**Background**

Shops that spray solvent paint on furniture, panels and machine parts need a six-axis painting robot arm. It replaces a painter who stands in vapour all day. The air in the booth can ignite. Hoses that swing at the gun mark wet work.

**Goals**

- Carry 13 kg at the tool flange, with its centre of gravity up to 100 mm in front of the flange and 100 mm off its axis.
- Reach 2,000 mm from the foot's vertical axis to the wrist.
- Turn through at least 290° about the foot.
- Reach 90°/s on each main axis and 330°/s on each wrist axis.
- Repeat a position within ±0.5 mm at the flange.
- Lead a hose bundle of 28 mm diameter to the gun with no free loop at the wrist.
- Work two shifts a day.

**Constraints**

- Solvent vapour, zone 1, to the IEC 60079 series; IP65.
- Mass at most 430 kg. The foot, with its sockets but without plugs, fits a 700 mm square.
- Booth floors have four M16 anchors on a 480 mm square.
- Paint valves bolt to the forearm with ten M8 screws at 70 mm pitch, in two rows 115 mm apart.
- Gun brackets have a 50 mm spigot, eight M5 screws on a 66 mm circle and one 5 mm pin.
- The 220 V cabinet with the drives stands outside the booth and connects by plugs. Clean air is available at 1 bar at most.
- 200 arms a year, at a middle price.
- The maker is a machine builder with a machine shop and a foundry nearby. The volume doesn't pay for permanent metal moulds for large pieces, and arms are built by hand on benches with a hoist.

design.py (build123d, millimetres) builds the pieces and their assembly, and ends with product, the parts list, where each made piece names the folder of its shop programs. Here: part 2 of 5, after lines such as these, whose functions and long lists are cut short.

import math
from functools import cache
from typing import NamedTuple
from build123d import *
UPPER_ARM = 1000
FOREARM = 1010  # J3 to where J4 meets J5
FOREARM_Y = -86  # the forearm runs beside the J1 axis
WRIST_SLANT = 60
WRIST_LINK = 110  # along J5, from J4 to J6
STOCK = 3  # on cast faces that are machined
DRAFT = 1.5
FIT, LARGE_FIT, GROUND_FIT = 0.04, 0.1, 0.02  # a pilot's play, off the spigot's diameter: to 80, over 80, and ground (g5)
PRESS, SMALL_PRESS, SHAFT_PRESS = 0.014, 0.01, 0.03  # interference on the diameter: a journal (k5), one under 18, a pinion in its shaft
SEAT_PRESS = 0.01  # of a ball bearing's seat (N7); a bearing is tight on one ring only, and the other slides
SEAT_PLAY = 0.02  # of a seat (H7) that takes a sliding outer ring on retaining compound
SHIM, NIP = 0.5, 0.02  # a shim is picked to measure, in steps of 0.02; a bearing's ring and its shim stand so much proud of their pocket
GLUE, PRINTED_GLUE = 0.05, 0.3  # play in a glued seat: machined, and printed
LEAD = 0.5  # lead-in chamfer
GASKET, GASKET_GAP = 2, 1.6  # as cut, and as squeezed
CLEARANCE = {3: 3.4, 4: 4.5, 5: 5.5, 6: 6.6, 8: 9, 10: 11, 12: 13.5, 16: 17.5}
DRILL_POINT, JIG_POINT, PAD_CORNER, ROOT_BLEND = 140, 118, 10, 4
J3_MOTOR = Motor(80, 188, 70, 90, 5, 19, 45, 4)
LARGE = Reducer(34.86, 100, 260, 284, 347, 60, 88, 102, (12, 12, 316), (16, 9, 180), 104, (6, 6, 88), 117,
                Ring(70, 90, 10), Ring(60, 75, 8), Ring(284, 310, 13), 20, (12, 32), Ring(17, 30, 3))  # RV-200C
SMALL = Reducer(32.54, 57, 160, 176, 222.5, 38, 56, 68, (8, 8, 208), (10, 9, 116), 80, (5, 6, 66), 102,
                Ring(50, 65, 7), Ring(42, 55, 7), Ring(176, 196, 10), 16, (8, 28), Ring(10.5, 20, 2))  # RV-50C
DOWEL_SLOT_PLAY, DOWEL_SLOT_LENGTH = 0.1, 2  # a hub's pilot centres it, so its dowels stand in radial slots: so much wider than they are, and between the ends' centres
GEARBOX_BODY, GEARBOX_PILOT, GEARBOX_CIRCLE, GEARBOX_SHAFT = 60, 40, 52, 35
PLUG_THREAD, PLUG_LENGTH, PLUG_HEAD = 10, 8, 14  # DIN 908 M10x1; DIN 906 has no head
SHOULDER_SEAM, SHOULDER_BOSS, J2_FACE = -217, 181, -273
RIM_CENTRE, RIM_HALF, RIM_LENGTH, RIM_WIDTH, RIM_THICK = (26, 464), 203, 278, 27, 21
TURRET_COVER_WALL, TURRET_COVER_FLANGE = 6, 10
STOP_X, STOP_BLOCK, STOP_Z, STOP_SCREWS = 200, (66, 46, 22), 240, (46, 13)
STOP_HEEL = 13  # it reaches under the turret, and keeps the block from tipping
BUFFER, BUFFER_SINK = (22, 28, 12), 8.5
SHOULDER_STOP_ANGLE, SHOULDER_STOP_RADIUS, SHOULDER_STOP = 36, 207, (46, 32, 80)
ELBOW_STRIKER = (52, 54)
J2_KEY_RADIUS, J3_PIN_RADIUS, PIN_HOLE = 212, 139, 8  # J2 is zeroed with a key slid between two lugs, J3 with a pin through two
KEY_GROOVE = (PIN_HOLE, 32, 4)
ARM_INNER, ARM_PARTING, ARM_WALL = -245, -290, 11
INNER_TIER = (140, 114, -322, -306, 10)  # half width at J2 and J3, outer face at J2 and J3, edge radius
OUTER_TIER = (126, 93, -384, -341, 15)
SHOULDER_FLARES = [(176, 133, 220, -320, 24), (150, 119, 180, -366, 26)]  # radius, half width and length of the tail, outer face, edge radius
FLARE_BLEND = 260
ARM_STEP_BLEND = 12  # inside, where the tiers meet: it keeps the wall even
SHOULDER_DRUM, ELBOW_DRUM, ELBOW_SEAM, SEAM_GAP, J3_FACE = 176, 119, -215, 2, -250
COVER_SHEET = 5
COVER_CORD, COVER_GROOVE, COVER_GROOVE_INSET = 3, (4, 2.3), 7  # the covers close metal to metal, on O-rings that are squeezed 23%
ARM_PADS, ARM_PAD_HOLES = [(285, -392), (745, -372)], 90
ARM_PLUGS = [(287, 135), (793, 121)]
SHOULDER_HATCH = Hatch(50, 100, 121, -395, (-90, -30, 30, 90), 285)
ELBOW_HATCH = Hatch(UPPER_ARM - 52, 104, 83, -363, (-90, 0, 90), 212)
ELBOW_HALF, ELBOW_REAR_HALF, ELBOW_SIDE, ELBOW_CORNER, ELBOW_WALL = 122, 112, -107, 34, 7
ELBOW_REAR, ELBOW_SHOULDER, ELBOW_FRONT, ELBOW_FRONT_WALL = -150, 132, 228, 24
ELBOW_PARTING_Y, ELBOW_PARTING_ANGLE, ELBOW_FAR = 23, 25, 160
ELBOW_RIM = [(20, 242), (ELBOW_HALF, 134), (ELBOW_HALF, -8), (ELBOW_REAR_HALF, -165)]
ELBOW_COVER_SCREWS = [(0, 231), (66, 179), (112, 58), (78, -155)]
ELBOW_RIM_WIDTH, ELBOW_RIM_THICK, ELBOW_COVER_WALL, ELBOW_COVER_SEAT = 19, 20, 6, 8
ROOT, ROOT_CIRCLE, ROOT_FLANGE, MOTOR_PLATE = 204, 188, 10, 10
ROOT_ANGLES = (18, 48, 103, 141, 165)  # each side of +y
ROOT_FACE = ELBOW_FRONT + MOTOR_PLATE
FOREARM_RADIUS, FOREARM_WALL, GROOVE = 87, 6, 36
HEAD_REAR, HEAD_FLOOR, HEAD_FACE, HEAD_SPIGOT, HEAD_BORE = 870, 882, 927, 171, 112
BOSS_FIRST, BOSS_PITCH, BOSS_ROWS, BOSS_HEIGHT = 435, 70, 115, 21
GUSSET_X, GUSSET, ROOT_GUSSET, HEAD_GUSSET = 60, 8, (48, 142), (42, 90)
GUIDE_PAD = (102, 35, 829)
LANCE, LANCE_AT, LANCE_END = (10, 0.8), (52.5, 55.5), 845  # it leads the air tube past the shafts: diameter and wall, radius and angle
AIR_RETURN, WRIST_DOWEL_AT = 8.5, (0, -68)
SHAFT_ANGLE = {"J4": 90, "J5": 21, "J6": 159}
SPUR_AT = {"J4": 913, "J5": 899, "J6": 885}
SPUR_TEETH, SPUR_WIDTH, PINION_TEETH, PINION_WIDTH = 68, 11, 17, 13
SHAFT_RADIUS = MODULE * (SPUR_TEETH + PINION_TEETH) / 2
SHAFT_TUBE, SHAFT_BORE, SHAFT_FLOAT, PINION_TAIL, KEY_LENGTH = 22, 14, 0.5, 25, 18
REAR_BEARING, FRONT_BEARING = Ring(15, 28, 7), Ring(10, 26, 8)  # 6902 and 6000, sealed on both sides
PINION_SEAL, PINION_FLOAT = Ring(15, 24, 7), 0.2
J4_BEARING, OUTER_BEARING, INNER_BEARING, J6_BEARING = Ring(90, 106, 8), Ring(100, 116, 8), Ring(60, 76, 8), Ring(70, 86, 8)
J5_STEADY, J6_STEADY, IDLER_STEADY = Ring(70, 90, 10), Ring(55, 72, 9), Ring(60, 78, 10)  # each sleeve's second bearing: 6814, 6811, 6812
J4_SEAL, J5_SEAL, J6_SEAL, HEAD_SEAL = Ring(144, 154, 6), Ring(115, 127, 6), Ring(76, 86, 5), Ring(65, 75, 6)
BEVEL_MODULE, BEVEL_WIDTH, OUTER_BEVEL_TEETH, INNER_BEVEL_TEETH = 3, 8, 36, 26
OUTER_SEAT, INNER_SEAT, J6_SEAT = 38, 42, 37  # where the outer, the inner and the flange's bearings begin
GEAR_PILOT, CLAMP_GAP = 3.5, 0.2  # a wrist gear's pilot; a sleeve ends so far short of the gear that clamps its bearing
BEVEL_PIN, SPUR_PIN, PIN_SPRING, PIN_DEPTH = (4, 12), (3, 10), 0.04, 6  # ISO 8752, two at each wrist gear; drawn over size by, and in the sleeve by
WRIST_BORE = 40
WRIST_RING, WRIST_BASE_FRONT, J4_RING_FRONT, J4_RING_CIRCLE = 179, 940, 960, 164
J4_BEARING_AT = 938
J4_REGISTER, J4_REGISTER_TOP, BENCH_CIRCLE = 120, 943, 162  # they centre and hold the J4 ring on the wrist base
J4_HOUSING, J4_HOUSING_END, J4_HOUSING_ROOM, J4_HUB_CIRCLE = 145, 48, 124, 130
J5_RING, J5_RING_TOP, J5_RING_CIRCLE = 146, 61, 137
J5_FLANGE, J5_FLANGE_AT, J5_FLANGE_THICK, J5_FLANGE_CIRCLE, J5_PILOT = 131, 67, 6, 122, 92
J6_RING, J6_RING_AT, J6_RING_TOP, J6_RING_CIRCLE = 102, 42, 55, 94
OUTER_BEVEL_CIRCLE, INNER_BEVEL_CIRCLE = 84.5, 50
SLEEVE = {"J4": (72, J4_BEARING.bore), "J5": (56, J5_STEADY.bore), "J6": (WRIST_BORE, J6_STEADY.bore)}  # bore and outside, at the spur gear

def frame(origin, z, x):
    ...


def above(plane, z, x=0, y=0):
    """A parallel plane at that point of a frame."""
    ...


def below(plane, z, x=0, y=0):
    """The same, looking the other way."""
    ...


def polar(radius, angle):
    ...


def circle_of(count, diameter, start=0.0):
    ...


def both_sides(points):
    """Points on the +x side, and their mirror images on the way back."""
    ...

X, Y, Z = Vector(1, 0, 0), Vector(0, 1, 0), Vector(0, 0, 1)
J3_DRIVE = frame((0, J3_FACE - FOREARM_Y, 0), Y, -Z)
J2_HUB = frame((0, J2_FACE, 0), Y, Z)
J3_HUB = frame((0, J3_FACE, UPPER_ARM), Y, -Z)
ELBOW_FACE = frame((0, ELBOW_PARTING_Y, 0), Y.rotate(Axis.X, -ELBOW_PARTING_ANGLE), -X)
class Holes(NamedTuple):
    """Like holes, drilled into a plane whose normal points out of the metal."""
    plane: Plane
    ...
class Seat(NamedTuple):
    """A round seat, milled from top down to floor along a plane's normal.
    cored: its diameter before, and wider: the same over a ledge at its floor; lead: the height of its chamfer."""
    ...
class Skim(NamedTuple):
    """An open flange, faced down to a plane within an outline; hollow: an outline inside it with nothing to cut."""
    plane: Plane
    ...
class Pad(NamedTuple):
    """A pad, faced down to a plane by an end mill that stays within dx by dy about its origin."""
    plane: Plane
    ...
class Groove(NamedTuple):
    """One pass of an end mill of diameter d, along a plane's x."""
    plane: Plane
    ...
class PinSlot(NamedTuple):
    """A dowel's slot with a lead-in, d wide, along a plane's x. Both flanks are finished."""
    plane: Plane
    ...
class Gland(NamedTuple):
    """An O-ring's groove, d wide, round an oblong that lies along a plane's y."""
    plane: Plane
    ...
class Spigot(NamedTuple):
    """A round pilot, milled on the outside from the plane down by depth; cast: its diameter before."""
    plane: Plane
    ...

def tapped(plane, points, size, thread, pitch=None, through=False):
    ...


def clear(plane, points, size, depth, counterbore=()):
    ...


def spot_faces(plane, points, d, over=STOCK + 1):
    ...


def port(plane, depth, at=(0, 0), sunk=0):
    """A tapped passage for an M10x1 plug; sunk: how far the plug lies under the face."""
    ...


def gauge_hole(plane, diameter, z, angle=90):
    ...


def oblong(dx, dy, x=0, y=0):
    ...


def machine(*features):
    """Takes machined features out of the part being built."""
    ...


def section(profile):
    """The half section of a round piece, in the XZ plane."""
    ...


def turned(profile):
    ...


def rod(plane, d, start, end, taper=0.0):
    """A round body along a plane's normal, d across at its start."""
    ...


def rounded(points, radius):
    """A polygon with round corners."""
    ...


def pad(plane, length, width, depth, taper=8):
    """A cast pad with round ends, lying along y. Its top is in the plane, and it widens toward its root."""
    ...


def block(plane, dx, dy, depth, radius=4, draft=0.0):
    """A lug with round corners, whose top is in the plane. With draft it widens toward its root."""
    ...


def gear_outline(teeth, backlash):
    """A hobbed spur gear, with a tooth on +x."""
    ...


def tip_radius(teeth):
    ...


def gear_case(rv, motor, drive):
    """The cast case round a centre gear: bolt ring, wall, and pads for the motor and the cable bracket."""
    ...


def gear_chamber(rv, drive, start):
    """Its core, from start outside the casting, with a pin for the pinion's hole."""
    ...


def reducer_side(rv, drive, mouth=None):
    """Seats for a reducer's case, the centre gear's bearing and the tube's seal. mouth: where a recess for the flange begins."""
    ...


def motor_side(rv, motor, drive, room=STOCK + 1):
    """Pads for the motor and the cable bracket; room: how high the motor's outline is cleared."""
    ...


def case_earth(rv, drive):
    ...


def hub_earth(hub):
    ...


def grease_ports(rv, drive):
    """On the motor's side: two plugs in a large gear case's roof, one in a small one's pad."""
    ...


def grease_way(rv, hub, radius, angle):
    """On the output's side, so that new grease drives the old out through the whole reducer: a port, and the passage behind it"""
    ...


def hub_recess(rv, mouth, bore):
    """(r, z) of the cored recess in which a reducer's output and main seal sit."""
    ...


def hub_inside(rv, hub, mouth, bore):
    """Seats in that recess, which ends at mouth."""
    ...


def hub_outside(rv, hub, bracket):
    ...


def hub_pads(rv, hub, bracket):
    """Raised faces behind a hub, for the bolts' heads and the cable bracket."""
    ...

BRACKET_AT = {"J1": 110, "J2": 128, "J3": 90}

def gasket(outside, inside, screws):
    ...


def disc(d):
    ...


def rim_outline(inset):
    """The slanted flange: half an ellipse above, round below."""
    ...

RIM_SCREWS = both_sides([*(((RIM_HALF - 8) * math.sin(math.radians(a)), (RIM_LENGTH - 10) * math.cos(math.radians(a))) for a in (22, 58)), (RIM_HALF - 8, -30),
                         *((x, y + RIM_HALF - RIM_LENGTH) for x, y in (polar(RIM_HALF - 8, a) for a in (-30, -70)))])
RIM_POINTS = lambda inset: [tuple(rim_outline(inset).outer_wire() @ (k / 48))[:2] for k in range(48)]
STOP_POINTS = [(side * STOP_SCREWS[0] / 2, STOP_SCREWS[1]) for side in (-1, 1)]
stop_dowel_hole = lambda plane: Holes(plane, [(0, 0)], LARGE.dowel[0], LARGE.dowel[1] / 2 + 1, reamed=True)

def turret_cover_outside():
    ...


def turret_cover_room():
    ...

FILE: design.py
TURRET_COVER_UNDER = [Skim(below(Plane.XY, 0), [(x, -y) for x, y in RIM_POINTS(-3)], [(x, -y) for x, y in RIM_POINTS(48)]),
                      clear(below(Plane.XY, 0), [(x, -y) for x, y in RIM_SCREWS], 6, TURRET_COVER_FLANGE + 2)]
TURRET_COVER_TOP = spot_faces(above(Plane.XY, TURRET_COVER_FLANGE), RIM_SCREWS, 12, 25)


def make_turret_cover():
    with BuildPart() as part:
        add(turret_cover_outside())
        add(turret_cover_room(), mode=Mode.SUBTRACT)
        machine(*TURRET_COVER_UNDER, *TURRET_COVER_TOP)
    return part.part


def make_turret_gasket():
    return gasket(rim_outline(0.5), rim_outline(RIM_WIDTH - 2), RIM_SCREWS)


BUFFER_FACES = [frame((side * STOP_BLOCK[0] / 2, (BUFFER[1] - STOP_BLOCK[1]) / 2, STOP_BLOCK[2] / 2), X * side, Z) for side in (-1, 1)]
STOP_BLOCK_HOLES = [clear(above(Plane.XY, STOP_BLOCK[2]), STOP_POINTS, 8, STOP_BLOCK[2], (14, 5, 0.5))]
STOP_BLOCK_TAPS = [tapped(face, [(0, 0)], 4, 9) for face in BUFFER_FACES]
STOP_BLOCK_DOWEL = stop_dowel_hole(below(Plane.XY, 0, 0, STOP_SCREWS[1]))


def make_stop_block():
    with BuildPart() as part:
        Box(*STOP_BLOCK, align=(Align.CENTER, Align.CENTER, Align.MIN))
        Box(STOP_BLOCK[0], STOP_BLOCK[1] / 2, STOP_HEEL, align=(Align.CENTER, Align.MAX, Align.MAX))
        machine(*STOP_BLOCK_HOLES, *STOP_BLOCK_TAPS, STOP_BLOCK_DOWEL)
    return part.part


BUFFER_HOLE = [clear(above(Plane.XY, BUFFER[2]), [(0, 0)], 4, BUFFER[2], (8, BUFFER_SINK, 0.5))]


def make_buffer():
    with BuildPart() as part:
        extrude(rounded(oblong(*BUFFER[:2]), 3), BUFFER[2])
        machine(*BUFFER_HOLE)
    return part.part


# ================================================================ upper arm
def arm_plane(y, z=0):
    return frame((0, y, z), -Y, X)


def arm_outline(low, high):
    """Two round ends, at J2 and J3, and the tangents between them."""
    tilt = math.degrees(math.asin((low - high) / UPPER_ARM))
    (x0, y0), (x1, y1) = polar(low, tilt), polar(high, tilt)
    with BuildSketch() as outline:
        with BuildLine():
            ThreePointArc((-x0, y0), (0, -low), (x0, y0))
            Line((x0, y0), (x1, UPPER_ARM + y1))
            ThreePointArc((x1, UPPER_ARM + y1), (0, UPPER_ARM + high), (-x1, UPPER_ARM + y1))
            Line((-x1, UPPER_ARM + y1), (-x0, y0))
        make_face()
    return outline.face()


def tier(sizes, inset=0.0, inner=None):
    """One step of the arm's section, drafted from the parting to its sloping outer face, and to the inner face if it has one."""
    low, high, y_low, y_high, edge = sizes
    slope = math.tan(math.radians(DRAFT))
    at = lambda y: arm_plane(y).location * arm_outline(*(r - inset - abs(y - ARM_PARTING) * slope for r in (low, high)))
    face = frame((0, y_low + inset, 0), (0, -UPPER_ARM, y_high - y_low), X)
    with BuildPart() as part:
        loft([at(ARM_PARTING), at(y_low - 20)], ruled=True)
        split(bisect_by=face, keep=Keep.BOTTOM)
        if edge > inset:
            fillet(part.faces().sort_by(Axis.Y)[0].edges(), edge - inset)
        if inner:
            loft([at(ARM_PARTING), at(inner - inset)], ruled=True)
            fillet(part.faces().sort_by(Axis.Y)[-1].edges(), max(edge - inset, 4))
    return part.part


def drum(z, radius, inner, outer, edge):
    """A joint's barrel, widest at the parting."""
    slope = math.tan(math.radians(1.2))
    with BuildPart() as part:
        revolve(section([(0, -inner), (radius - (inner - ARM_PARTING) * slope, -inner), (radius, -ARM_PARTING),
                         (radius - (ARM_PARTING - outer) * slope, -outer), (0, -outer)]), Axis.Z)
        fillet(part.edges().sort_by(Axis.Z)[-1], edge)
    return arm_plane(0, z).location * part.part


def flare(sizes, inset=0.0, inner=None):
    """A barrel round J2 that sweeps into the arm's sides."""
    radius, tail, length, outer, edge = sizes

    def at(y):
        less = inset + abs(y - ARM_PARTING) * math.tan(math.radians(DRAFT))
        with BuildSketch() as outline:
            Circle(radius - less)
            Rectangle(2 * (tail - less), length - less, align=(Align.CENTER, Align.MIN))
            fillet(outline.vertices().filter_by(lambda v: 1 < v.Y < radius), FLARE_BLEND + less)
        return arm_plane(y).location * outline.face()

    with BuildPart() as part:
        rim = lambda end: part.faces().sort_by(Axis.Y)[end].edges().filter_by(lambda e: e.center().Z < length - inset - 5)
        loft([at(ARM_PARTING), at(outer + inset)], ruled=True)
        fillet(rim(0), edge - inset)
        if inner:
            loft([at(ARM_PARTING), at(inner)], ruled=True)
            fillet(rim(-1), 11)
    return part.part


def hatch_screws(hatch):
    return [(side * x, side * (hatch.centres / 2 + y)) for side in (-1, 1) for y, x in (polar(hatch.radius, a) for a in hatch.angles)]


def hatch_outline(hatch, grow, ear=None):
    with BuildSketch() as outline:
        SlotCenterToCenter(hatch.centres, 2 * (hatch.radius + grow), rotation=90)
        if ear:
            with Locations(hatch_screws(hatch)):
                Circle(ear)
    return outline.face()


def hatch_face(hatch):
    return arm_plane(hatch.seat, hatch.middle)


def hatch_gland(hatch):
    return Gland(hatch_face(hatch), *COVER_GROOVE, hatch.centres, hatch.radius - COVER_GROOVE_INSET)


class Stop(NamedTuple):
    """A wedge on the arm's inner face, with a buffer on each flank that lies flat on the striker when they meet"""
    hub: Plane  # x toward the wedge
    angle: float  # between the middles of wedge and striker, as they meet
    striker: float  # its width
    reach: tuple  # of a flank along the striker: its start, the buffer's middle, its end
    top: float  # over the hub's face
    sunk: float  # the buffer's middle under that

    def corner(self, side, along):
        return Vector(along, -side * (self.striker / 2 + BUFFER[2]), self.top).rotate(Axis.Z, side * self.angle)

    def wedge(self):
        near, _, far = self.reach
        with BuildPart() as part:
            with BuildSketch(self.hub.offset(self.top)):
                add(rounded([tuple(self.corner(*at))[:2] for at in ((-1, near), (-1, far), (1, far), (1, near))], 3))
            extrude(amount=ARM_INNER - 8 - self.hub.origin.Y - self.top, taper=-DRAFT)
        return part.part

    def flanks(self):
        tilted = lambda side: Pos(self.corner(side, self.reach[1])) * Rot(0, 0, side * self.angle) * Rot(side * DRAFT, 0, 0)
        return [Plane(self.hub.location * tilted(side) * frame((0, 0, -self.sunk), Y * side, Z).location) for side in (-1, 1)]


ARM_RIM = {"J2": SHOULDER_SEAM - SEAM_GAP, "J3": ELBOW_SEAM - SEAM_GAP}
ARM_STOPS = [Stop(J2_HUB, 16, SHOULDER_STOP[0], (168, SHOULDER_STOP_RADIUS, 226), ARM_RIM["J2"] + STOCK - J2_FACE, 16),  # 4 degrees past each end of J2's range; it carries the key groove
             Stop(J3_HUB, 30, ELBOW_STRIKER[0], (123, 148, 166), 53, 12)]  # 3 degrees past each end of J3's range
STOP_FLANKS = [flank for stop in ARM_STOPS for flank in stop.flanks()]
HATCHES = (SHOULDER_HATCH, ELBOW_HATCH)
ARM_PAD_FACES = [frame((0, y, z), -Y, Z) for z, y in ARM_PADS]
ARM_PLUG_FACES = [frame((x, ARM_PARTING, z), X, Y) for z, x in ARM_PLUGS]
SKIRT_BORE = {"J2": 326, "J3": 224}


@cache
def arm_outside():
    with BuildPart() as part:
        add(tier(INNER_TIER, inner=ARM_INNER))
        add(tier(OUTER_TIER))
        fillet(part.edges(Select.NEW).filter_by(lambda e: e.center().Y < ARM_PARTING - 1), 6)
        add([flare(SHOULDER_FLARES[0], inner=ARM_INNER - 1), flare(SHOULDER_FLARES[1])])
        add(rod(arm_plane(0), 2 * SHOULDER_DRUM - 1, 15 - ARM_INNER, -ARM_RIM["J2"] - STOCK, DRAFT))
        add(drum(UPPER_ARM, ELBOW_DRUM + 1, ARM_RIM["J3"] + STOCK, -320, 20))
        for hatch in HATCHES:
            seat, depth = above(hatch_face(hatch), STOCK), ARM_PARTING - 22 - hatch.seat + STOCK
            loft([seat.location * hatch_outline(hatch, 2), above(seat, -depth).location * hatch_outline(hatch, 2 + depth / 32)], ruled=True)
            add([rod(above(seat, 0, *at), 16, 0, -depth, -DRAFT) for at in hatch_screws(hatch)])
        add([pad(above(face, STOCK), ARM_PAD_HOLES + 22, 22, 28, 12) for face in ARM_PAD_FACES])
        fillet(part.edges(Select.NEW), ROOT_BLEND)
        add([rod(face, 20, STOCK, -14, -10) for face in ARM_PLUG_FACES])
        add(block(frame((J3_PIN_RADIUS - 6, ARM_RIM["J3"] + STOCK, UPPER_ARM), Y, X), 36, 22, 31, draft=DRAFT))  # J3's pin lug
        add([stop.wedge() for stop in ARM_STOPS])
        add(block(frame((0, ARM_RIM["J3"] - 5, UPPER_ARM - ELBOW_DRUM), Y, X), 50, 24, 30, draft=DRAFT))  # web between J3's stop and its drum
    return part.part


@cache
def arm_room():
    with BuildPart() as part:
        add(tier(INNER_TIER, ARM_WALL, ARM_INNER))
        add(tier(OUTER_TIER, ARM_WALL))
        fillet(part.edges(Select.NEW).filter_by(lambda e: e.center().Y < ARM_PARTING - 1), ARM_STEP_BLEND)
        add([flare(sizes, ARM_WALL + 1) for sizes in SHOULDER_FLARES])
        for hatch in HATCHES:  # the rims that take the covers' screws
            extrude(hatch_face(hatch).location * hatch_outline(hatch, 10), -24, mode=Mode.SUBTRACT)
            extrude(above(hatch_face(hatch), 30).location * hatch_outline(hatch, -11), -75)
        for rv, hub, joint, reach in ((LARGE, J2_HUB, "J2", 2 * SHOULDER_DRUM - 8), (SMALL, J3_HUB, "J3", 2 * ELBOW_DRUM - 2)):
            add([rod(hub, reach, 2 - rv.hub, 40), *hub_pads(rv, hub, BRACKET_AT[joint])], mode=Mode.SUBTRACT)
            add(hub.location * turned(hub_recess(rv, ARM_RIM[joint] - hub.origin.Y + 30, SKIRT_BORE[joint])))
    return part.part


ARM_INSIDE = [feature for rv, hub, joint, size, lug in ((LARGE, J2_HUB, "J2", SHOULDER_DRUM, (J2_KEY_RADIUS, 0)), (SMALL, J3_HUB, "J3", ELBOW_DRUM, (0, -J3_PIN_RADIUS)))
              for mouth in [ARM_RIM[joint] - hub.origin.Y]
              for feature in (Seat(hub, 2 * size + 4, mouth + STOCK + 1, mouth, SKIRT_BORE[joint] - 2 * STOCK),
                              Pad(above(hub, mouth, lug[0] - 12), 66, 66) if lug[0] else Pad(above(hub, mouth, 0, lug[1] + 6), 28, 42),
                              *hub_inside(rv, hub, mouth, SKIRT_BORE[joint]),
                              Groove(above(hub, mouth, *lug), *KEY_GROOVE) if lug[0] else Holes(above(hub, mouth), [lug], PIN_HOLE, 29, True, reamed=True))]
ARM_OUTSIDE = [*(Skim(hatch_face(h), oblong(2 * h.radius + 20, 2 * h.radius + h.centres + 20), oblong(2 * h.radius - 70, h.centres + h.radius)) for h in HATCHES),
               *(tapped(hatch_face(h), hatch_screws(h), 6, 13) for h in HATCHES), *map(hatch_gland, HATCHES),
               *(Pad(face, 28, ARM_PAD_HOLES + 28) for face in ARM_PAD_FACES),
               *(tapped(face, [(0, -ARM_PAD_HOLES / 2), (0, ARM_PAD_HOLES / 2)], 6, 12) for face in ARM_PAD_FACES),
               *hub_outside(LARGE, J2_HUB, BRACKET_AT["J2"]), hub_earth(J2_HUB), *hub_outside(SMALL, J3_HUB, BRACKET_AT["J3"])]
ARM_EDGE = [feature for face in ARM_PLUG_FACES for feature in (Seat(face, 24, STOCK + 1, 0), tapped(face, [(0, 0)], PLUG_THREAD, 16, 1, through=True))]
ARM_GREASE_WAYS = [grease_way(LARGE, J2_HUB, SHOULDER_DRUM - 0.5, -90), grease_way(SMALL, J3_HUB, ELBOW_DRUM, 90)]
ARM_JIG = [*sum(ARM_GREASE_WAYS, []), *(tapped(flank, [(0, 0)], 4, 9) for flank in STOP_FLANKS)]


def make_upper_arm():
    with BuildPart() as part:
        add(arm_outside())
        add(arm_room(), mode=Mode.SUBTRACT)
        machine(*ARM_INSIDE, *ARM_OUTSIDE, *ARM_EDGE, *ARM_JIG)
    return part.part


def arm_cover(hatch):
    with BuildPart() as part:
        with BuildSketch():
            add(hatch_outline(hatch, 1, 7.5))
            with Locations(hatch_screws(hatch)):
                Circle(CLEARANCE[6] / 2, mode=Mode.SUBTRACT)
        extrude(amount=COVER_SHEET)
    return part.part


def make_shoulder_cover():
    return arm_cover(SHOULDER_HATCH)


def make_elbow_cover():
    return arm_cover(ELBOW_HATCH)


# ================================================================ elbow housing
SHAFTS = {joint: polar(SHAFT_RADIUS, angle) for joint, angle in SHAFT_ANGLE.items()}
GEARBOX_TURN = {"J4": 0, "J5": -35, "J6": 35}  # the outer two turn a flat to the middle one
ROOT_BOLTS = both_sides([polar(ROOT_CIRCLE / 2, 90 - a) for a in ROOT_ANGLES])
ROOT_DOWELS, PLATE_SCREWS = both_sides([polar(ROOT_CIRCLE / 2, -32)]), both_sides([polar(80, -62)])
MOTOR_COVER_SCREWS = both_sides(ELBOW_COVER_SCREWS)
ELBOW_BOSS_FACE = frame((0, ELBOW_SEAM - FOREARM_Y, 0), -Y, X)
ELBOW_FRONT_FACE = above(Plane.XY, ELBOW_FRONT)


def elbow_section(z, half, far, inset):
    """Four sides and four corners across the housing."""
    w, near, far, r = half - inset, ELBOW_SIDE + inset, far - inset, ELBOW_CORNER - inset
    centres = [(w - r, far - r), (r - w, far - r), (r - w, near + r), (w - r, near + r)]
    arcs = [[Vector(x, y, z) + Vector(*polar(r, 90 * k + a)) for a in (0, 45, 90)] for k, (x, y) in enumerate(centres)]
    return Wire([edge for k, arc in enumerate(arcs) for edge in (Edge.make_three_point_arc(*arc), Edge.make_line(arc[2], arcs[(k + 1) % 4][0]))])


def elbow_nose(z, radius):
    """The round end, in as many parts as a section."""
    marks = [90 * k + a for k in range(4) for a in (30, 60)] + [390]
    return Wire([Edge.make_three_point_arc(*((*polar(radius, t), z) for t in (a, (a + b) / 2, b))) for a, b in zip(marks, marks[1:])])


def elbow_skin(inset, front):
    nose = ROOT / 2 - inset * 1.1 + (ELBOW_FRONT - front) * 0.2
    return Solid.make_loft([elbow_section(ELBOW_REAR + inset, ELBOW_REAR_HALF, 170, inset), elbow_section(-8, ELBOW_HALF + 0.5, 170, inset),
                            elbow_section(ELBOW_SHOULDER, ELBOW_HALF + 0.5, 126, inset), elbow_nose(front, nose)], ruled=True)


def elbow_rim(inset=0.0):
    with BuildSketch() as outline:
        add(rounded(both_sides(ELBOW_RIM[::-1]), 22))
        if inset:
            offset(amount=-inset)
    return outline.face()


@cache
def elbow_outside():
    with BuildPart() as part:
        add(elbow_skin(0, ELBOW_FRONT + STOCK))
        split(bisect_by=above(ELBOW_FACE, -2), keep=Keep.BOTTOM)
        extrude(above(ELBOW_FACE, STOCK).location * elbow_rim(), -ELBOW_RIM_THICK - STOCK)
        add(rod(ELBOW_BOSS_FACE, 2 * ELBOW_DRUM, STOCK, -50, -1))
        add(block(above(ELBOW_BOSS_FACE, STOCK, 0, J3_PIN_RADIUS + 2), *ELBOW_STRIKER, 30))  # pin lug and striker
        with BuildSketch(Plane.YZ):  # its gusset
            tip, root = (ELBOW_SEAM - FOREARM_Y + STOCK, J3_PIN_RADIUS + 1 + ELBOW_STRIKER[1] / 2), ELBOW_SIDE + 8
            Polygon(tip, (root, tip[1]), (root, tip[1] + root - tip[0]), align=None)
        extrude(amount=ELBOW_STRIKER[0] / 2 - 4, both=True)
        split(bisect_by=above(ELBOW_FRONT_FACE, STOCK), keep=Keep.BOTTOM)
    return part.part


@cache
def elbow_room():
    with BuildPart() as part:
        add(elbow_skin(ELBOW_WALL, ELBOW_FRONT - ELBOW_FRONT_WALL))
        split(bisect_by=above(ELBOW_FACE, 2 - ELBOW_RIM_THICK), keep=Keep.BOTTOM)
        extrude(above(ELBOW_FACE, 30).location * elbow_rim(ELBOW_RIM_WIDTH), -ELBOW_RIM_THICK - 30)
        add(gear_case(SMALL, J3_MOTOR, J3_DRIVE), mode=Mode.SUBTRACT)
        add(gear_chamber(SMALL, J3_DRIVE, ELBOW_SEAM - J3_FACE - 35))
        add(rod(ELBOW_FRONT_FACE, 136, -ELBOW_FRONT_WALL - 5, 30))
    return part.part


ELBOW_NEAR = [Seat(ELBOW_BOSS_FACE, 2 * ELBOW_DRUM + 4, STOCK + 1, 0, SMALL.flange - 2 * STOCK), Pad(above(ELBOW_BOSS_FACE, 0, 0, J3_PIN_RADIUS + 2), 58, 60),
              *reducer_side(SMALL, J3_DRIVE, ELBOW_SEAM - J3_FACE), Holes(ELBOW_BOSS_FACE, [(0, J3_PIN_RADIUS)], PIN_HOLE, 14, reamed=True)]
ELBOW_FARSIDE = [*motor_side(SMALL, J3_MOTOR, J3_DRIVE, 30), grease_ports(SMALL, J3_DRIVE), case_earth(SMALL, J3_DRIVE)]
ELBOW_SLANT = [Skim(ELBOW_FACE, both_sides([(x + 3, y * 1.02) for x, y in ELBOW_RIM]), both_sides([(x * 0.8, y * 0.84) for x, y in ELBOW_RIM])),
               tapped(ELBOW_FACE, MOTOR_COVER_SCREWS, 6, 13)]
ELBOW_NOSE = [Skim(ELBOW_FRONT_FACE, oblong(ROOT + 8, ROOT + 50, 0, 21), circle_of(12, 130)),
              *(Seat(above(Plane.XY, ELBOW_FRONT, *at), GEARBOX_BODY + 3, 1, -ELBOW_FRONT_WALL - 12) for at in SHAFTS.values()),
              tapped(ELBOW_FRONT_FACE, ROOT_BOLTS, 8, 17), tapped(ELBOW_FRONT_FACE, PLATE_SCREWS, 5, 12), Holes(ELBOW_FRONT_FACE, ROOT_DOWELS, 6, 12, reamed=True)]


def make_elbow_housing():
    with BuildPart() as part:
        add(elbow_outside())
        add(elbow_room(), mode=Mode.SUBTRACT)
        machine(*ELBOW_NEAR, *ELBOW_FARSIDE, *ELBOW_SLANT, *ELBOW_NOSE)
    return part.part


MOTOR_COVER_FRAME = above(ELBOW_FACE, GASKET_GAP)
MOTOR_COVER_BOSS, MOTOR_COVER_BOSS_OUT = 28, 2.5  # inside, behind each screw's channel: across, and how far outboard of its screw

def motor_cover_skin(inset, start):
    """A drafted wedge under a roof of four facets."""
    roof = [frame((0, ELBOW_FAR, 0), Y, X), frame((0, 0, ELBOW_REAR - 10), -Z, X)]
    for side in (-1, 1):
        a, b, c = Vector(side * ELBOW_HALF, 96, 122), Vector(side * ELBOW_HALF, ELBOW_FAR, 8), Vector(side * 20, 138, 214)
        roof.append(Plane(origin=a, z_dir=(b - a).cross(c - a) * side))
    with BuildPart() as part:
        extrude(Pos(0, 0, start) * elbow_rim(inset), 200, taper=DRAFT)
        for facet in roof:
            split(bisect_by=Plane(MOTOR_COVER_FRAME.location.inverse() * facet.offset(-inset).location), keep=Keep.BOTTOM)
    return part.part


@cache
def motor_cover_room():
    with BuildPart() as part:
        add(motor_cover_skin(ELBOW_COVER_WALL, -STOCK - 1))
        bosses = [Vector(at) + Vector(at).normalized() * MOTOR_COVER_BOSS_OUT for at in MOTOR_COVER_SCREWS]
        add([rod(above(Plane.XY, 0, at.X, at.Y), MOTOR_COVER_BOSS, -10, 200, -DRAFT) for at in bosses], mode=Mode.SUBTRACT)
    return part.part


@cache
def motor_cover_outside():
    with BuildPart() as part:
        add(motor_cover_skin(0, -STOCK))
        for x, y in MOTOR_COVER_SCREWS:  # channels for the screws
            out = Vector(x, 0) if abs(x) > 100 else Vector(x, abs(x)) if x and y > 0 else Vector(0, y)
            with BuildSketch(frame(Vector(x, y, ELBOW_COVER_SEAT + 1.6) + out.normalized() * 10, Z, out)):
                SlotCenterToCenter(20, 15)
            extrude(amount=200, taper=-DRAFT, mode=Mode.SUBTRACT)
    return part.part


MOTOR_COVER_UNDER = [Skim(below(Plane.XY, 0), both_sides([(x + 3, -y * 1.02) for x, y in ELBOW_RIM]), both_sides([(x * 0.75, -y * 0.8) for x, y in ELBOW_RIM])),
                     clear(below(Plane.XY, 0), [(x, -y) for x, y in MOTOR_COVER_SCREWS], 6, ELBOW_COVER_SEAT + 2)]
MOTOR_COVER_TOP = spot_faces(above(Plane.XY, ELBOW_COVER_SEAT), MOTOR_COVER_SCREWS, 12)


def make_motor_cover():
    with BuildPart() as part:
        add(motor_cover_outside())
        add(motor_cover_room(), mode=Mode.SUBTRACT)
        machine(*MOTOR_COVER_UNDER, *MOTOR_COVER_TOP)
    return part.part


def make_motor_gasket():
    round_the_motor = rounded(oblong(J3_MOTOR.frame + 8, 46, 0, -130), 3)
    return gasket(elbow_rim(0.5), elbow_rim(ELBOW_RIM_WIDTH) + round_the_motor, MOTOR_COVER_SCREWS)


PLATE_TOP_FACE = above(Plane.XY, MOTOR_PLATE)
GEARBOX_SCREWS = [(x + dx, y + dy) for joint, (x, y) in SHAFTS.items() for dx, dy in circle_of(4, GEARBOX_CIRCLE, 45 + GEARBOX_TURN[joint])]
MOTOR_PLATE_BLANK = [(0, 0), (ROOT / 2, 0, LEAD), (ROOT / 2, MOTOR_PLATE, LEAD), (0, MOTOR_PLATE)]
MOTOR_PLATE_CUTS = [*(Seat(above(Plane.XY, MOTOR_PLATE, *at), GEARBOX_PILOT, 0, -MOTOR_PLATE - 0.5, 0, 0) for at in SHAFTS.values()),
                    clear(PLATE_TOP_FACE, ROOT_BOLTS, 8, MOTOR_PLATE), clear(PLATE_TOP_FACE, GEARBOX_SCREWS + PLATE_SCREWS, 5, MOTOR_PLATE, (9, 5.5, 0.5)),
                    Holes(PLATE_TOP_FACE, ROOT_DOWELS[:1], 6, MOTOR_PLATE, True, reamed=True),
                    PinSlot(above(PLATE_TOP_FACE, 0, *ROOT_DOWELS[1]), 6 + FIT, DOWEL_SLOT_LENGTH, MOTOR_PLATE + 0.5),  # it points at the first dowel
                    Holes(PLATE_TOP_FACE, [polar(*LANCE_AT)], LANCE[0] + GLUE, MOTOR_PLATE, True),
                    Holes(PLATE_TOP_FACE, [polar(LANCE_AT[0], 180 - LANCE_AT[1])], AIR_RETURN, MOTOR_PLATE, True)]


def make_motor_plate():
    with BuildPart() as part:
        revolve(section(MOTOR_PLATE_BLANK), Axis.Z)
        machine(*MOTOR_PLATE_CUTS)
    return part.part


def make_lance():  # purge air enters at the forearm's far end, and sweeps all of it
    with BuildPart() as part:
        with BuildSketch():
            Circle(LANCE[0] / 2)
            Circle(LANCE[0] / 2 - LANCE[1], mode=Mode.SUBTRACT)
        extrude(amount=LANCE_END - ELBOW_FRONT)
    return part.part


# ================================================================ forearm
BOSSES = [(side * BOSS_ROWS / 2, BOSS_FIRST + k * BOSS_PITCH) for side in (-1, 1) for k in range(5)]
BOSS_FACE = frame((0, -BOSS_HEIGHT, 0), -Y, X)
HEAD_PLUG_FACE = frame((FOREARM_RADIUS + 5, 0, HEAD_FACE - 17), X, Y)
GUIDE_FACE = frame(GUIDE_PAD, X, Y)
WRIST_SCREWS = circle_of(12, J4_RING_CIRCLE, -45)
DOWEL, WRIST_DOWEL_OUT = (6, 28), FRONT_BEARING.width + 1  # the wrist finds it before the pinions' noses enter
PINION_SEAT = HEAD_FLOOR - REAR_BEARING.width
PINION_SEAL_AT = PINION_SEAT - PINION_SEAL.width


def crescent(inset, z):
    """The forearm's section: a half round, with the hose groove in its flat."""
    with BuildSketch() as outline:
        Circle(FOREARM_RADIUS - inset)
        Circle(GROOVE + inset, mode=Mode.SUBTRACT)
        with Locations((0, inset)):
            Rectangle(ROOT, ROOT, align=(Align.CENTER, Align.MIN), mode=Mode.INTERSECT)
        fillet(outline.vertices(), 4 if inset else 6)
    return Pos(0, 0, z) * outline.face()


@cache
def forearm_outside():
    flange = ROOT_FACE + ROOT_FLANGE
    with BuildPart() as part:
        extrude(crescent(0, flange - 2), HEAD_REAR - flange + 4)
        revolve(section([(0, ROOT_FACE - STOCK), (ROOT / 2, ROOT_FACE - STOCK), (ROOT / 2, flange + 2, 1), (0, flange + 4.5)]), Axis.Z)
        revolve(section([(0, HEAD_REAR - 2), (FOREARM_RADIUS, HEAD_REAR), (FOREARM_RADIUS, HEAD_FACE + STOCK), (0, HEAD_FACE + STOCK)]), Axis.Z)
        for side in (-1, 1):
            for z, (height, length), way in ((flange, ROOT_GUSSET, 1), (HEAD_REAR, HEAD_GUSSET, -1)):
                with BuildPart(mode=Mode.PRIVATE) as gusset:
                    with BuildSketch(Plane.YZ.offset(side * GUSSET_X)):
                        Polygon(*[(5, z - way * 3), (-height, z - way * 3), (5, z + way * length * (1 + 5 / height))][::-way], align=None)
                    extrude(amount=GUSSET, both=True)
                    add(block(frame((side * GUSSET_X, -height - 1, z), -Y, X), GUSSET - 1, 4 * length, height + 8, 1, DRAFT), mode=Mode.INTERSECT)
                    fillet(gusset.edges().sort_by(SortBy.LENGTH)[-2:], 3)
                add(gusset.part)
        add([rod(above(BOSS_FACE, STOCK, *at), 15, 0, -BOSS_HEIGHT - STOCK - 2, -6) for at in BOSSES])
        fillet(part.edges(Select.NEW), ROOT_BLEND)
        add(rod(HEAD_PLUG_FACE, 20, STOCK, -14, -10))
        add(block(above(GUIDE_FACE, STOCK), 32, 72, 36, 8))
    return part.part


@cache
def forearm_room():
    with BuildPart() as part:
        extrude(crescent(FOREARM_WALL, ROOT_FACE - 50), HEAD_REAR - 2 - ROOT_FACE + 50)
        add([rod(above(Plane.XY, 0, *at), SHAFT_TUBE - 1, HEAD_REAR - 10, HEAD_FLOOR + 10) for at in SHAFTS.values()])
        add([rod(above(Plane.XY, 0, *at), 26, HEAD_FLOOR + STOCK, HEAD_FACE + 20) for at in SHAFTS.values()])
        add(rod(Plane.XY, HEAD_BORE - 2 * STOCK, HEAD_FLOOR + STOCK, HEAD_FACE + 50))
        add(rod(Plane.XY, HEAD_SEAL.bore - 3, HEAD_REAR - 3, HEAD_FLOOR + 10))
    return part.part


HEAD_PLANE = above(Plane.XY, HEAD_FACE)
FOREARM_ROOT = [Skim(below(Plane.XY, ROOT_FACE), circle_of(24, ROOT + 8)), clear(below(Plane.XY, ROOT_FACE), [(x, -y) for x, y in ROOT_BOLTS], 8, ROOT_FLANGE + 2),
                Holes(below(Plane.XY, ROOT_FACE), [(x, -y) for x, y in ROOT_DOWELS], 6.1, ROOT_FLANGE + 2, True)]
ROOT_NECK, ROOT_NECK_LENGTH = 2 * FOREARM_RADIUS + 0.2, 44  # the casting is turned to this, as far as the bolts' heads travel
FOREARM_HEAD = [Skim(HEAD_PLANE, circle_of(24, 2 * FOREARM_RADIUS + 8), circle_of(12, HEAD_BORE - 8)), Spigot(HEAD_PLANE, HEAD_SPIGOT - LARGE_FIT, 6.5, 2 * FOREARM_RADIUS),
                Seat(Plane.XY, HEAD_BORE, HEAD_FACE + 1, HEAD_FLOOR, HEAD_SEAL.bore - 3),
                Seat(Plane.XY, HEAD_SEAL.outside, HEAD_FLOOR, HEAD_FLOOR - HEAD_SEAL.width, HEAD_SEAL.bore - 3, HEAD_FLOOR),
                Seat(Plane.XY, HEAD_SEAL.bore + 2, HEAD_FLOOR, HEAD_REAR - 4, HEAD_SEAL.bore - 3),
                *(seat for at in SHAFTS.values() for axis in [above(Plane.XY, 0, *at)]
                  for seat in (Seat(axis, 31, HEAD_FACE + 1, HEAD_FLOOR, SHAFT_TUBE - 1),
                               Seat(axis, REAR_BEARING.outside, HEAD_FLOOR, PINION_SEAT, SHAFT_TUBE - 1, HEAD_FLOOR),
                               Seat(axis, PINION_SEAL.outside, PINION_SEAT, HEAD_REAR - 4, SHAFT_TUBE - 1, PINION_SEAT))),
                tapped(HEAD_PLANE, WRIST_SCREWS, 4, 14), Holes(HEAD_PLANE, [WRIST_DOWEL_AT], DOWEL[0], DOWEL[1] - WRIST_DOWEL_OUT + 1, reamed=True)]
FOREARM_FLAT = [*spot_faces(BOSS_FACE, BOSSES, 20), tapped(BOSS_FACE, BOSSES, 8, 12)]  # ten M8, 12 deep, for the paint valves
FOREARM_UNDER = [Seat(HEAD_PLUG_FACE, 21, STOCK + 1, 0), port(HEAD_PLUG_FACE, 38), Pad(GUIDE_FACE, 36, 76), tapped(GUIDE_FACE, [(0, -24), (0, 24)], 6, 10)]


def make_forearm():
    with BuildPart() as part:
        add(forearm_outside())
        add(forearm_room(), mode=Mode.SUBTRACT)
        with BuildSketch(Plane.XZ), Locations((ROOT_NECK / 2, ROOT_FACE + ROOT_FLANGE)):  # the seat and the way of the bolts' heads
            Rectangle(20, ROOT_NECK_LENGTH, align=Align.MIN)
        revolve(axis=Axis.Z, mode=Mode.SUBTRACT)
        machine(*FOREARM_ROOT, *FOREARM_HEAD, *FOREARM_FLAT, *FOREARM_UNDER)
    return part.part


# ================================================================ wrist housings
BEND_RADIUS = J4_HOUSING_END / math.tan(math.radians(WRIST_SLANT / 2))
J4_END, J5_END = below(Plane.XY, -J4_HOUSING_END), above(Plane(Rot(0, WRIST_SLANT, 0)), J4_HOUSING_END)
J4_HUB_SCREWS, J5_RING_SCREWS = circle_of(8, J4_HUB_CIRCLE, 22.5), circle_of(6, J5_RING_CIRCLE, 45)
J4_PLUG_FACE = frame((-8, -73, -3), -Y, X)
J4_PORT_DEPTH = 18  # right through the cast wall
BEVEL_WAY = 112  # the outer bevel gears pass through this bore


def bend(d, radius, start, first=0.0, last=WRIST_SLANT):
    """Part of a ring that begins along z at the height start and bends toward +x."""
    axis = Axis((radius, 0, start), Y)
    return Solid.revolve((Pos(0, 0, start) * Rot(0, 0, 180) * disc(d)).rotate(axis, first), last - first, axis)


@cache
def j4_housing_outside():
    with BuildPart() as part:
        add(bend(J4_HOUSING, BEND_RADIUS, -J4_HOUSING_END))
        add([rod(end, J4_HOUSING - 0.4, 0, 2) for end in (J4_END, J5_END)])
        add(rod(J4_PLUG_FACE, 18, 2, -14, -8))
    return part.part


@cache
def j4_housing_room():
    with BuildPart() as part:
        add(bend(J4_HOUSING_ROOM, BEND_RADIUS, -J4_HOUSING_END, 1, WRIST_SLANT - 1))
        for end in (J4_END, J5_END):
            split(bisect_by=above(end, -14), keep=Keep.BOTTOM)
        add([rod(end, BEVEL_WAY - 4, -16, 25) for end in (J4_END, J5_END)])
    return part.part


def j4_housing_end(end, screws, size):
    return [Skim(end, circle_of(24, J4_HOUSING + 6), circle_of(12, BEVEL_WAY - 6), 2), Seat(end, BEVEL_WAY, 1, -16, BEVEL_WAY - 4),
            Seat(end, OUTER_BEARING.outside, 0, OUTER_SEAT - SHIM + NIP - J4_HOUSING_END, BEVEL_WAY, 0), tapped(end, screws, size, 2 * size + 1)]


J4_HOUSING_REAR, J4_HOUSING_FRONT = j4_housing_end(J4_END, J4_HUB_SCREWS, 4), j4_housing_end(J5_END, J5_RING_SCREWS, 3)
J4_HOUSING_SIDE = [Seat(J4_PLUG_FACE, 20, 3, 0), port(J4_PLUG_FACE, J4_PORT_DEPTH)]
J4_HOUSING_GAUGE = gauge_hole(Plane.XY, J4_HOUSING, 5 - J4_HOUSING_END)


def make_j4_housing():
    with BuildPart() as part:
        add(j4_housing_outside())
        add(j4_housing_room(), mode=Mode.SUBTRACT)
        machine(*J4_HOUSING_REAR, *J4_HOUSING_FRONT, *J4_HOUSING_SIDE, J4_HOUSING_GAUGE)
    return part.part


# The J5 housing's origin is the apex of J5 and J6, with z along J6.
J5_AXIS = Plane(Rot(0, WRIST_SLANT, 0) * Pos(0, 0, -WRIST_LINK))
J5_FOOT, J6_END = below(J5_AXIS, J5_FLANGE_AT), above(Plane.XY, J6_RING_AT)
J5_FLANGE_PITCH = 22.5
J5_FLANGE_SCREWS = [polar(J5_FLANGE_CIRCLE / 2, J5_FLANGE_PITCH * k) for k in range(-5, 6)]  # none where the housing leans over its flange
J6_RING_SCREWS = circle_of(4, J6_RING_CIRCLE, 45)
J5_PLUG_FACE = frame((6, -55.5, 0), -Y, X)
J5_BEND = WRIST_LINK - J5_FLANGE_AT - J5_FLANGE_THICK


def j5_sections(diameters):
    """Circles along the bend, from the flange to J6."""
    axis = Axis((-J5_BEND / math.tan(math.radians(WRIST_SLANT / 2)), 0, J5_BEND), Y)
    return [(Pos(0, 0, J5_BEND) * disc(d)).rotate(axis, WRIST_SLANT * (1 - k / (len(diameters) - 1))) for k, d in enumerate(diameters)]


@cache
def j5_housing_outside():
    with BuildPart() as part:
        loft(j5_sections((112, 112, 110, 106, J6_RING)))
        add(rod(Plane.XY, J6_RING, J5_BEND, J6_RING_AT + 2))
        add(rod(J5_AXIS, J5_FLANGE, J5_FLANGE_AT - 2, J5_FLANGE_AT + J5_FLANGE_THICK + 1))
        add(rod(J5_PLUG_FACE, 18, 2, -10, -10))
    return part.part


@cache
def j5_housing_room():
    with BuildPart() as part:
        loft(j5_sections((96, 98, 97, 93, 88)))
        split(bisect_by=above(Plane.XY, J6_SEAT - 5), keep=Keep.BOTTOM)
        split(bisect_by=above(J5_AXIS, J5_FLANGE_AT + J5_FLANGE_THICK + 1))
        add([rod(J6_END, 77, -12, 25), rod(J5_FOOT, J5_PILOT - 4, -9, 25)])
    return part.part


J5_HOUSING_REAR = [Skim(J5_FOOT, circle_of(24, J5_FLANGE + 6), circle_of(12, J5_PILOT - 6), 2), Seat(J5_FOOT, J5_PILOT, 0, -8, J5_PILOT - 4, 0),
                   clear(J5_FOOT, J5_FLANGE_SCREWS, 3, J5_FLANGE_THICK + 1.5)]
J5_HOUSING_SEATS = spot_faces(above(J5_AXIS, J5_FLANGE_AT + J5_FLANGE_THICK), J5_FLANGE_SCREWS, 6, 2)
J5_HOUSING_FRONT = [Skim(J6_END, circle_of(24, J6_RING + 6), circle_of(12, 75), 2), Seat(J6_END, 83, 1, -11, 77),
                    Seat(J6_END, J6_BEARING.outside, 0, J6_SEAT - SHIM + NIP - J6_RING_AT, 83, 0), tapped(J6_END, J6_RING_SCREWS, 3, 7)]
J5_HOUSING_SIDE = [Seat(J5_PLUG_FACE, 20, 3, 0), tapped(J5_PLUG_FACE, [(0, 0)], PLUG_THREAD, 14, 1, through=True)]
J5_GAUGE_ANGLE = 3.5 * J5_FLANGE_PITCH  # between two screws
J5_HOUSING_GAUGE = gauge_hole(J5_AXIS, J5_FLANGE, J5_FLANGE_AT + J5_FLANGE_THICK / 2, J5_GAUGE_ANGLE)


def make_j5_housing():
    with BuildPart() as part:
        add(j5_housing_outside())
        add(j5_housing_room(), mode=Mode.SUBTRACT)
        machine(*J5_HOUSING_REAR, *J5_HOUSING_SEATS, *J5_HOUSING_FRONT, *J5_HOUSING_SIDE, J5_HOUSING_GAUGE)
    return part.part


# ================================================================ turned pieces: half section and holes of each
class Turned(NamedTuple):
    profile: list
    holes: list = ()


def lathe_part(piece, teeth=None):
    """teeth: count, the heights between which they are cut, and their backlash."""
    with BuildPart() as part:
        revolve(section(piece.profile), Axis.Z)
        if teeth:
            count, start, end, backlash = teeth
            with BuildSketch(Plane.XY.offset(start - 1)):
                Circle(tip_radius(count) + 2)
                add(gear_outline(count, backlash), mode=Mode.SUBTRACT)
            extrude(amount=end - start + 2, mode=Mode.SUBTRACT)
        machine(*piece.holes)
    return part.part


def top(z):
    return above(Plane.XY, z)


def under(z):
    return below(Plane.XY, z)


def spigot(d):
    return (d - (FIT if d <= 80 else LARGE_FIT)) / 2


def sliding(d):
    return (d - GROUND_FIT) / 2


def journal(d):
    return (d + (PRESS if d > 18 else SMALL_PRESS)) / 2


# Where two bevel gears meet, one shows a tooth and the other a space: the sleeves stand half a pitch round from their spur gears.
SLEEVE_TURN = {"J4": 0, "J5": 180 / OUTER_BEVEL_TEETH, "J6": 180 / INNER_BEVEL_TEETH}


def sleeve_screws(joint, turn=0.0):
    return circle_of(8, sum(SLEEVE[joint]) / 2, 22.5 - turn)


def sleeve_pins(joint, turn=0.0):
    return circle_of(2, sum(SLEEVE[joint]) / 2, -turn)


def gear_fixing(plane, screws, pins, pin):
    """In a sleeve's end: threads that hold the gear on, and holes for the spring pins that take its torque."""
    return [tapped(plane, screws, 3, 8), Holes(plane, pins, pin[0], PIN_DEPTH + 1)]


def spur_fixing(joint, z):
    return gear_fixing(top(z), sleeve_screws(joint, SLEEVE_TURN[joint]), sleeve_pins(joint, SLEEVE_TURN[joint]), SPUR_PIN)


OUTER_BEVEL_SCREWS, INNER_BEVEL_SCREWS = circle_of(8, OUTER_BEVEL_CIRCLE), circle_of(6, INNER_BEVEL_CIRCLE)
OUTER_BEVEL_PINS, INNER_BEVEL_PINS = circle_of(2, OUTER_BEVEL_CIRCLE, 22.5), circle_of(2, INNER_BEVEL_CIRCLE, 90)
OUTER_END, INNER_END, J6_BEARING_END = OUTER_SEAT + OUTER_BEARING.width, INNER_SEAT + INNER_BEARING.width, J6_SEAT + J6_BEARING.width
J4_BEARING_END = J4_BEARING_AT + J4_BEARING.width
BORE_R = WRIST_BORE / 2
LINER_LEGS = [Rot(0, 180, 0), Rot(0, WRIST_SLANT, 0)]
BENCH_SCREWS = circle_of(3, BENCH_CIRCLE)
J4_FLOOR = J4_BEARING_AT - SHIM + NIP

WRIST_BASE = Turned(
    [(48, HEAD_FACE), (HEAD_SPIGOT / 2, HEAD_FACE), (HEAD_SPIGOT / 2, HEAD_FACE - 6, LEAD), (WRIST_RING / 2, HEAD_FACE - 6, 1), (WRIST_RING / 2, WRIST_BASE_FRONT),
     (spigot(J4_REGISTER), WRIST_BASE_FRONT), (spigot(J4_REGISTER), J4_REGISTER_TOP, 0.3), (J4_BEARING.outside / 2, J4_REGISTER_TOP, LEAD), (J4_BEARING.outside / 2, J4_FLOOR),
     (49.5, J4_FLOOR), (49.5, J4_FLOOR - 1), (48, J4_FLOOR - 1)],
    [clear(top(WRIST_BASE_FRONT), WRIST_SCREWS, 4, WRIST_BASE_FRONT - HEAD_FACE),
     clear(under(HEAD_FACE), BENCH_SCREWS, 4, WRIST_BASE_FRONT - HEAD_FACE, (7.5, 4.5, 0.5)),
     Holes(below(Plane.XY, HEAD_FACE, *WRIST_DOWEL_AT), [(0, 0)], DOWEL[0] + 0.05, WRIST_DOWEL_OUT + 1, reamed=True),
     *(seat for x, y in SHAFTS.values() for axis in [below(Plane.XY, HEAD_FACE, x, y)]
       for seat in (Seat(axis, FRONT_BEARING.outside - SEAT_PRESS, 0, -FRONT_BEARING.width, 0, 0), Seat(axis, 20, 0, -FRONT_BEARING.width - 1)))])
J4_RING = Turned(
    [(J4_BEARING.outside / 2 + 0.1, J4_REGISTER_TOP + 0.2, LEAD), (J4_REGISTER / 2, J4_REGISTER_TOP + 0.2), (J4_REGISTER / 2, WRIST_BASE_FRONT, 0.3), (WRIST_RING / 2, WRIST_BASE_FRONT),
     (WRIST_RING / 2, J4_RING_FRONT, 2), (J4_SEAL.outside / 2, J4_RING_FRONT, LEAD),
     (J4_SEAL.outside / 2, J4_RING_FRONT - 7), (J4_SEAL.bore / 2 + 1, J4_RING_FRONT - 7), (J4_SEAL.bore / 2 + 1, J4_BEARING_END + 3), (49.5, J4_BEARING_END + 3),
     (49.5, J4_BEARING_END), (J4_BEARING.outside / 2 + 0.1, J4_BEARING_END)],
    [clear(top(J4_RING_FRONT), WRIST_SCREWS, 4, J4_RING_FRONT - WRIST_BASE_FRONT, (7.5, 3.5, 0.5)), tapped(under(WRIST_BASE_FRONT), BENCH_SCREWS, 4, 9),
     gauge_hole(Plane.XY, WRIST_RING, J4_RING_FRONT - 7)])

# A spur gear's heights run from the back of its teeth: where it begins, the seat of its screws' heads, and where it ends. The first two hold the next sleeve's bearing.
SPUR_HUB = {"J4": (0, 17.5, J4_BEARING_AT - SPUR_AT["J4"]), "J5": (-2.5, 10, 17.5), "J6": (-11, 0, SPUR_WIDTH)}


def sleeve_end(joint):
    return FOREARM - SPUR_AT[joint] - SPUR_HUB[joint][2] + GEAR_PILOT


J4_HUB_BACK, J4_HUB_END, J4_HUB_FLOOR = FOREARM - J4_BEARING_END - 4, sleeve_end("J4") - CLAMP_GAP, 55
J4_HUB = Turned(
    [(54.5, OUTER_END), (sliding(OUTER_BEARING.outside), OUTER_END, 0.3), (sliding(OUTER_BEARING.outside), J4_HOUSING_END), (J4_SEAL.bore / 2, J4_HOUSING_END),
     (J4_SEAL.bore / 2, J4_HUB_BACK, 1), (48, J4_HUB_BACK), (48, J4_HUB_BACK + 4), (journal(J4_BEARING.bore), J4_HUB_BACK + 4), (journal(J4_BEARING.bore), J4_HUB_END, LEAD),
     (SLEEVE["J4"][0] / 2, J4_HUB_END), (SLEEVE["J4"][0] / 2, J4_HUB_FLOOR, 7), (54.5, J4_HUB_FLOOR)],
    [clear(top(J4_HUB_BACK), J4_HUB_SCREWS, 4, J4_HUB_BACK - J4_HOUSING_END, (7.5, 4.5, 0.5)), *spur_fixing("J4", J4_HUB_END)])

OUTER_TIP = OUTER_SEAT + CLAMP_GAP
INNER_TIP, FLANGE_TIP = (seat - SHIM - GEAR_PILOT + CLAMP_GAP for seat in (INNER_SEAT, J6_SEAT))
OUTER_NOSE = [(34.5, INNER_END), (INNER_BEARING.outside / 2, INNER_END), (INNER_BEARING.outside / 2, OUTER_TIP, 0.3),
              (journal(OUTER_BEARING.bore), OUTER_TIP, LEAD), (journal(OUTER_BEARING.bore), OUTER_END), (53, OUTER_END)]
INNER_NOSE = [(BORE_R, INNER_TIP), (journal(INNER_BEARING.bore), INNER_TIP, LEAD), (journal(INNER_BEARING.bore), INNER_END), (33, INNER_END)]
OUTER_NOSE_HOLES = gear_fixing(under(OUTER_TIP), OUTER_BEVEL_SCREWS, OUTER_BEVEL_PINS, BEVEL_PIN)
inner_nose_holes = lambda plane: gear_fixing(plane, INNER_BEVEL_SCREWS, INNER_BEVEL_PINS, BEVEL_PIN)
J5_SLEEVE = Turned(
    [*OUTER_NOSE, (53, J4_HUB_FLOOR - 1), (sliding(SLEEVE["J5"][1]) + 7.5, J4_HUB_FLOOR - 1), (sliding(SLEEVE["J5"][1]), J4_HUB_FLOOR + 5),
     (sliding(SLEEVE["J5"][1]), sleeve_end("J5"), LEAD), (SLEEVE["J5"][0] / 2, sleeve_end("J5")), (SLEEVE["J5"][0] / 2, INNER_END + 4), (34.5, INNER_END + 4)],
    [*OUTER_NOSE_HOLES, *spur_fixing("J5", sleeve_end("J5"))])
J6_SLEEVE = Turned(
    [*INNER_NOSE, (33, INNER_END + 3), (sliding(SLEEVE["J6"][1]), INNER_END + 3), (sliding(SLEEVE["J6"][1]), sleeve_end("J6"), LEAD), (BORE_R, sleeve_end("J6"))],
    [*inner_nose_holes(under(INNER_TIP)), *spur_fixing("J6", sleeve_end("J6"))])
IDLER_END, IDLER_STEADY_AT = WRIST_LINK - INNER_TIP, WRIST_LINK - INNER_SEAT - IDLER_STEADY.width
IDLER = Turned(
    [*INNER_NOSE, (33, IDLER_STEADY_AT), (journal(IDLER_STEADY.bore), IDLER_STEADY_AT), (journal(IDLER_STEADY.bore), IDLER_END, LEAD), (BORE_R, IDLER_END)],
    [*inner_nose_holes(under(INNER_TIP)), *inner_nose_holes(top(IDLER_END))])
J5_TRACK, IDLER_SEAT = (53, J5_RING_TOP + 1), IDLER_STEADY.outside + SEAT_PLAY
J5_HUB = Turned(
    [*OUTER_NOSE, (53, J5_TRACK[0]), (J5_SEAL.bore / 2, J5_TRACK[0], 1), (J5_SEAL.bore / 2, J5_TRACK[1]), (J5_FLANGE / 2 - 0.5, J5_TRACK[1]), (J5_FLANGE / 2 - 0.5, J5_FLANGE_AT),
     (spigot(J5_PILOT), J5_FLANGE_AT), (spigot(J5_PILOT), J5_FLANGE_AT + 3, LEAD), (IDLER_SEAT / 2, J5_FLANGE_AT + 3, LEAD),
     (IDLER_SEAT / 2, IDLER_STEADY_AT - 1), (34.5, IDLER_STEADY_AT - 1)],
    [*OUTER_NOSE_HOLES, tapped(top(J5_FLANGE_AT), J5_FLANGE_SCREWS, 3, J5_FLANGE_AT - J5_TRACK[1], through=True)])
J5_RING_PIECE = Turned(
    [(54.5, OUTER_END), (spigot(OUTER_BEARING.outside), OUTER_END, 0.3), (spigot(OUTER_BEARING.outside), J4_HOUSING_END), (J5_RING / 2, J4_HOUSING_END),
     (J5_RING / 2, J5_RING_TOP, 1), (J5_SEAL.outside / 2, J5_RING_TOP, LEAD), (J5_SEAL.outside / 2, J5_RING_TOP - 6.5), (J5_SEAL.bore / 2 + 1, J5_RING_TOP - 6.5),
     (J5_SEAL.bore / 2 + 1, 52), (54.5, 52)],
    [clear(top(J5_RING_TOP), J5_RING_SCREWS, 3, J5_RING_TOP - J4_HOUSING_END), gauge_hole(Plane.XY, J5_RING, J5_RING_TOP - 6, J5_GAUGE_ANGLE)])
J6_RING_PIECE = Turned(
    [(J6_BEARING.outside / 2, J6_RING_AT, LEAD), (J6_RING / 2, J6_RING_AT), (J6_RING / 2, J6_RING_TOP, LEAD), (J6_SEAL.outside / 2, J6_RING_TOP, LEAD),
     (J6_SEAL.outside / 2, J6_RING_TOP - 6), (39.75, J6_RING_TOP - 6), (39.75, J6_BEARING_END), (J6_BEARING.outside / 2, J6_BEARING_END)],
    [clear(top(J6_RING_TOP), J6_RING_SCREWS, 3, J6_RING_TOP - J6_RING_AT, (6, 3, 0.5)), gauge_hole(Plane.XY, J6_RING, J6_RING_TOP - 6)])
J6_TRACK = (J6_BEARING_END, J6_RING_TOP + 1)
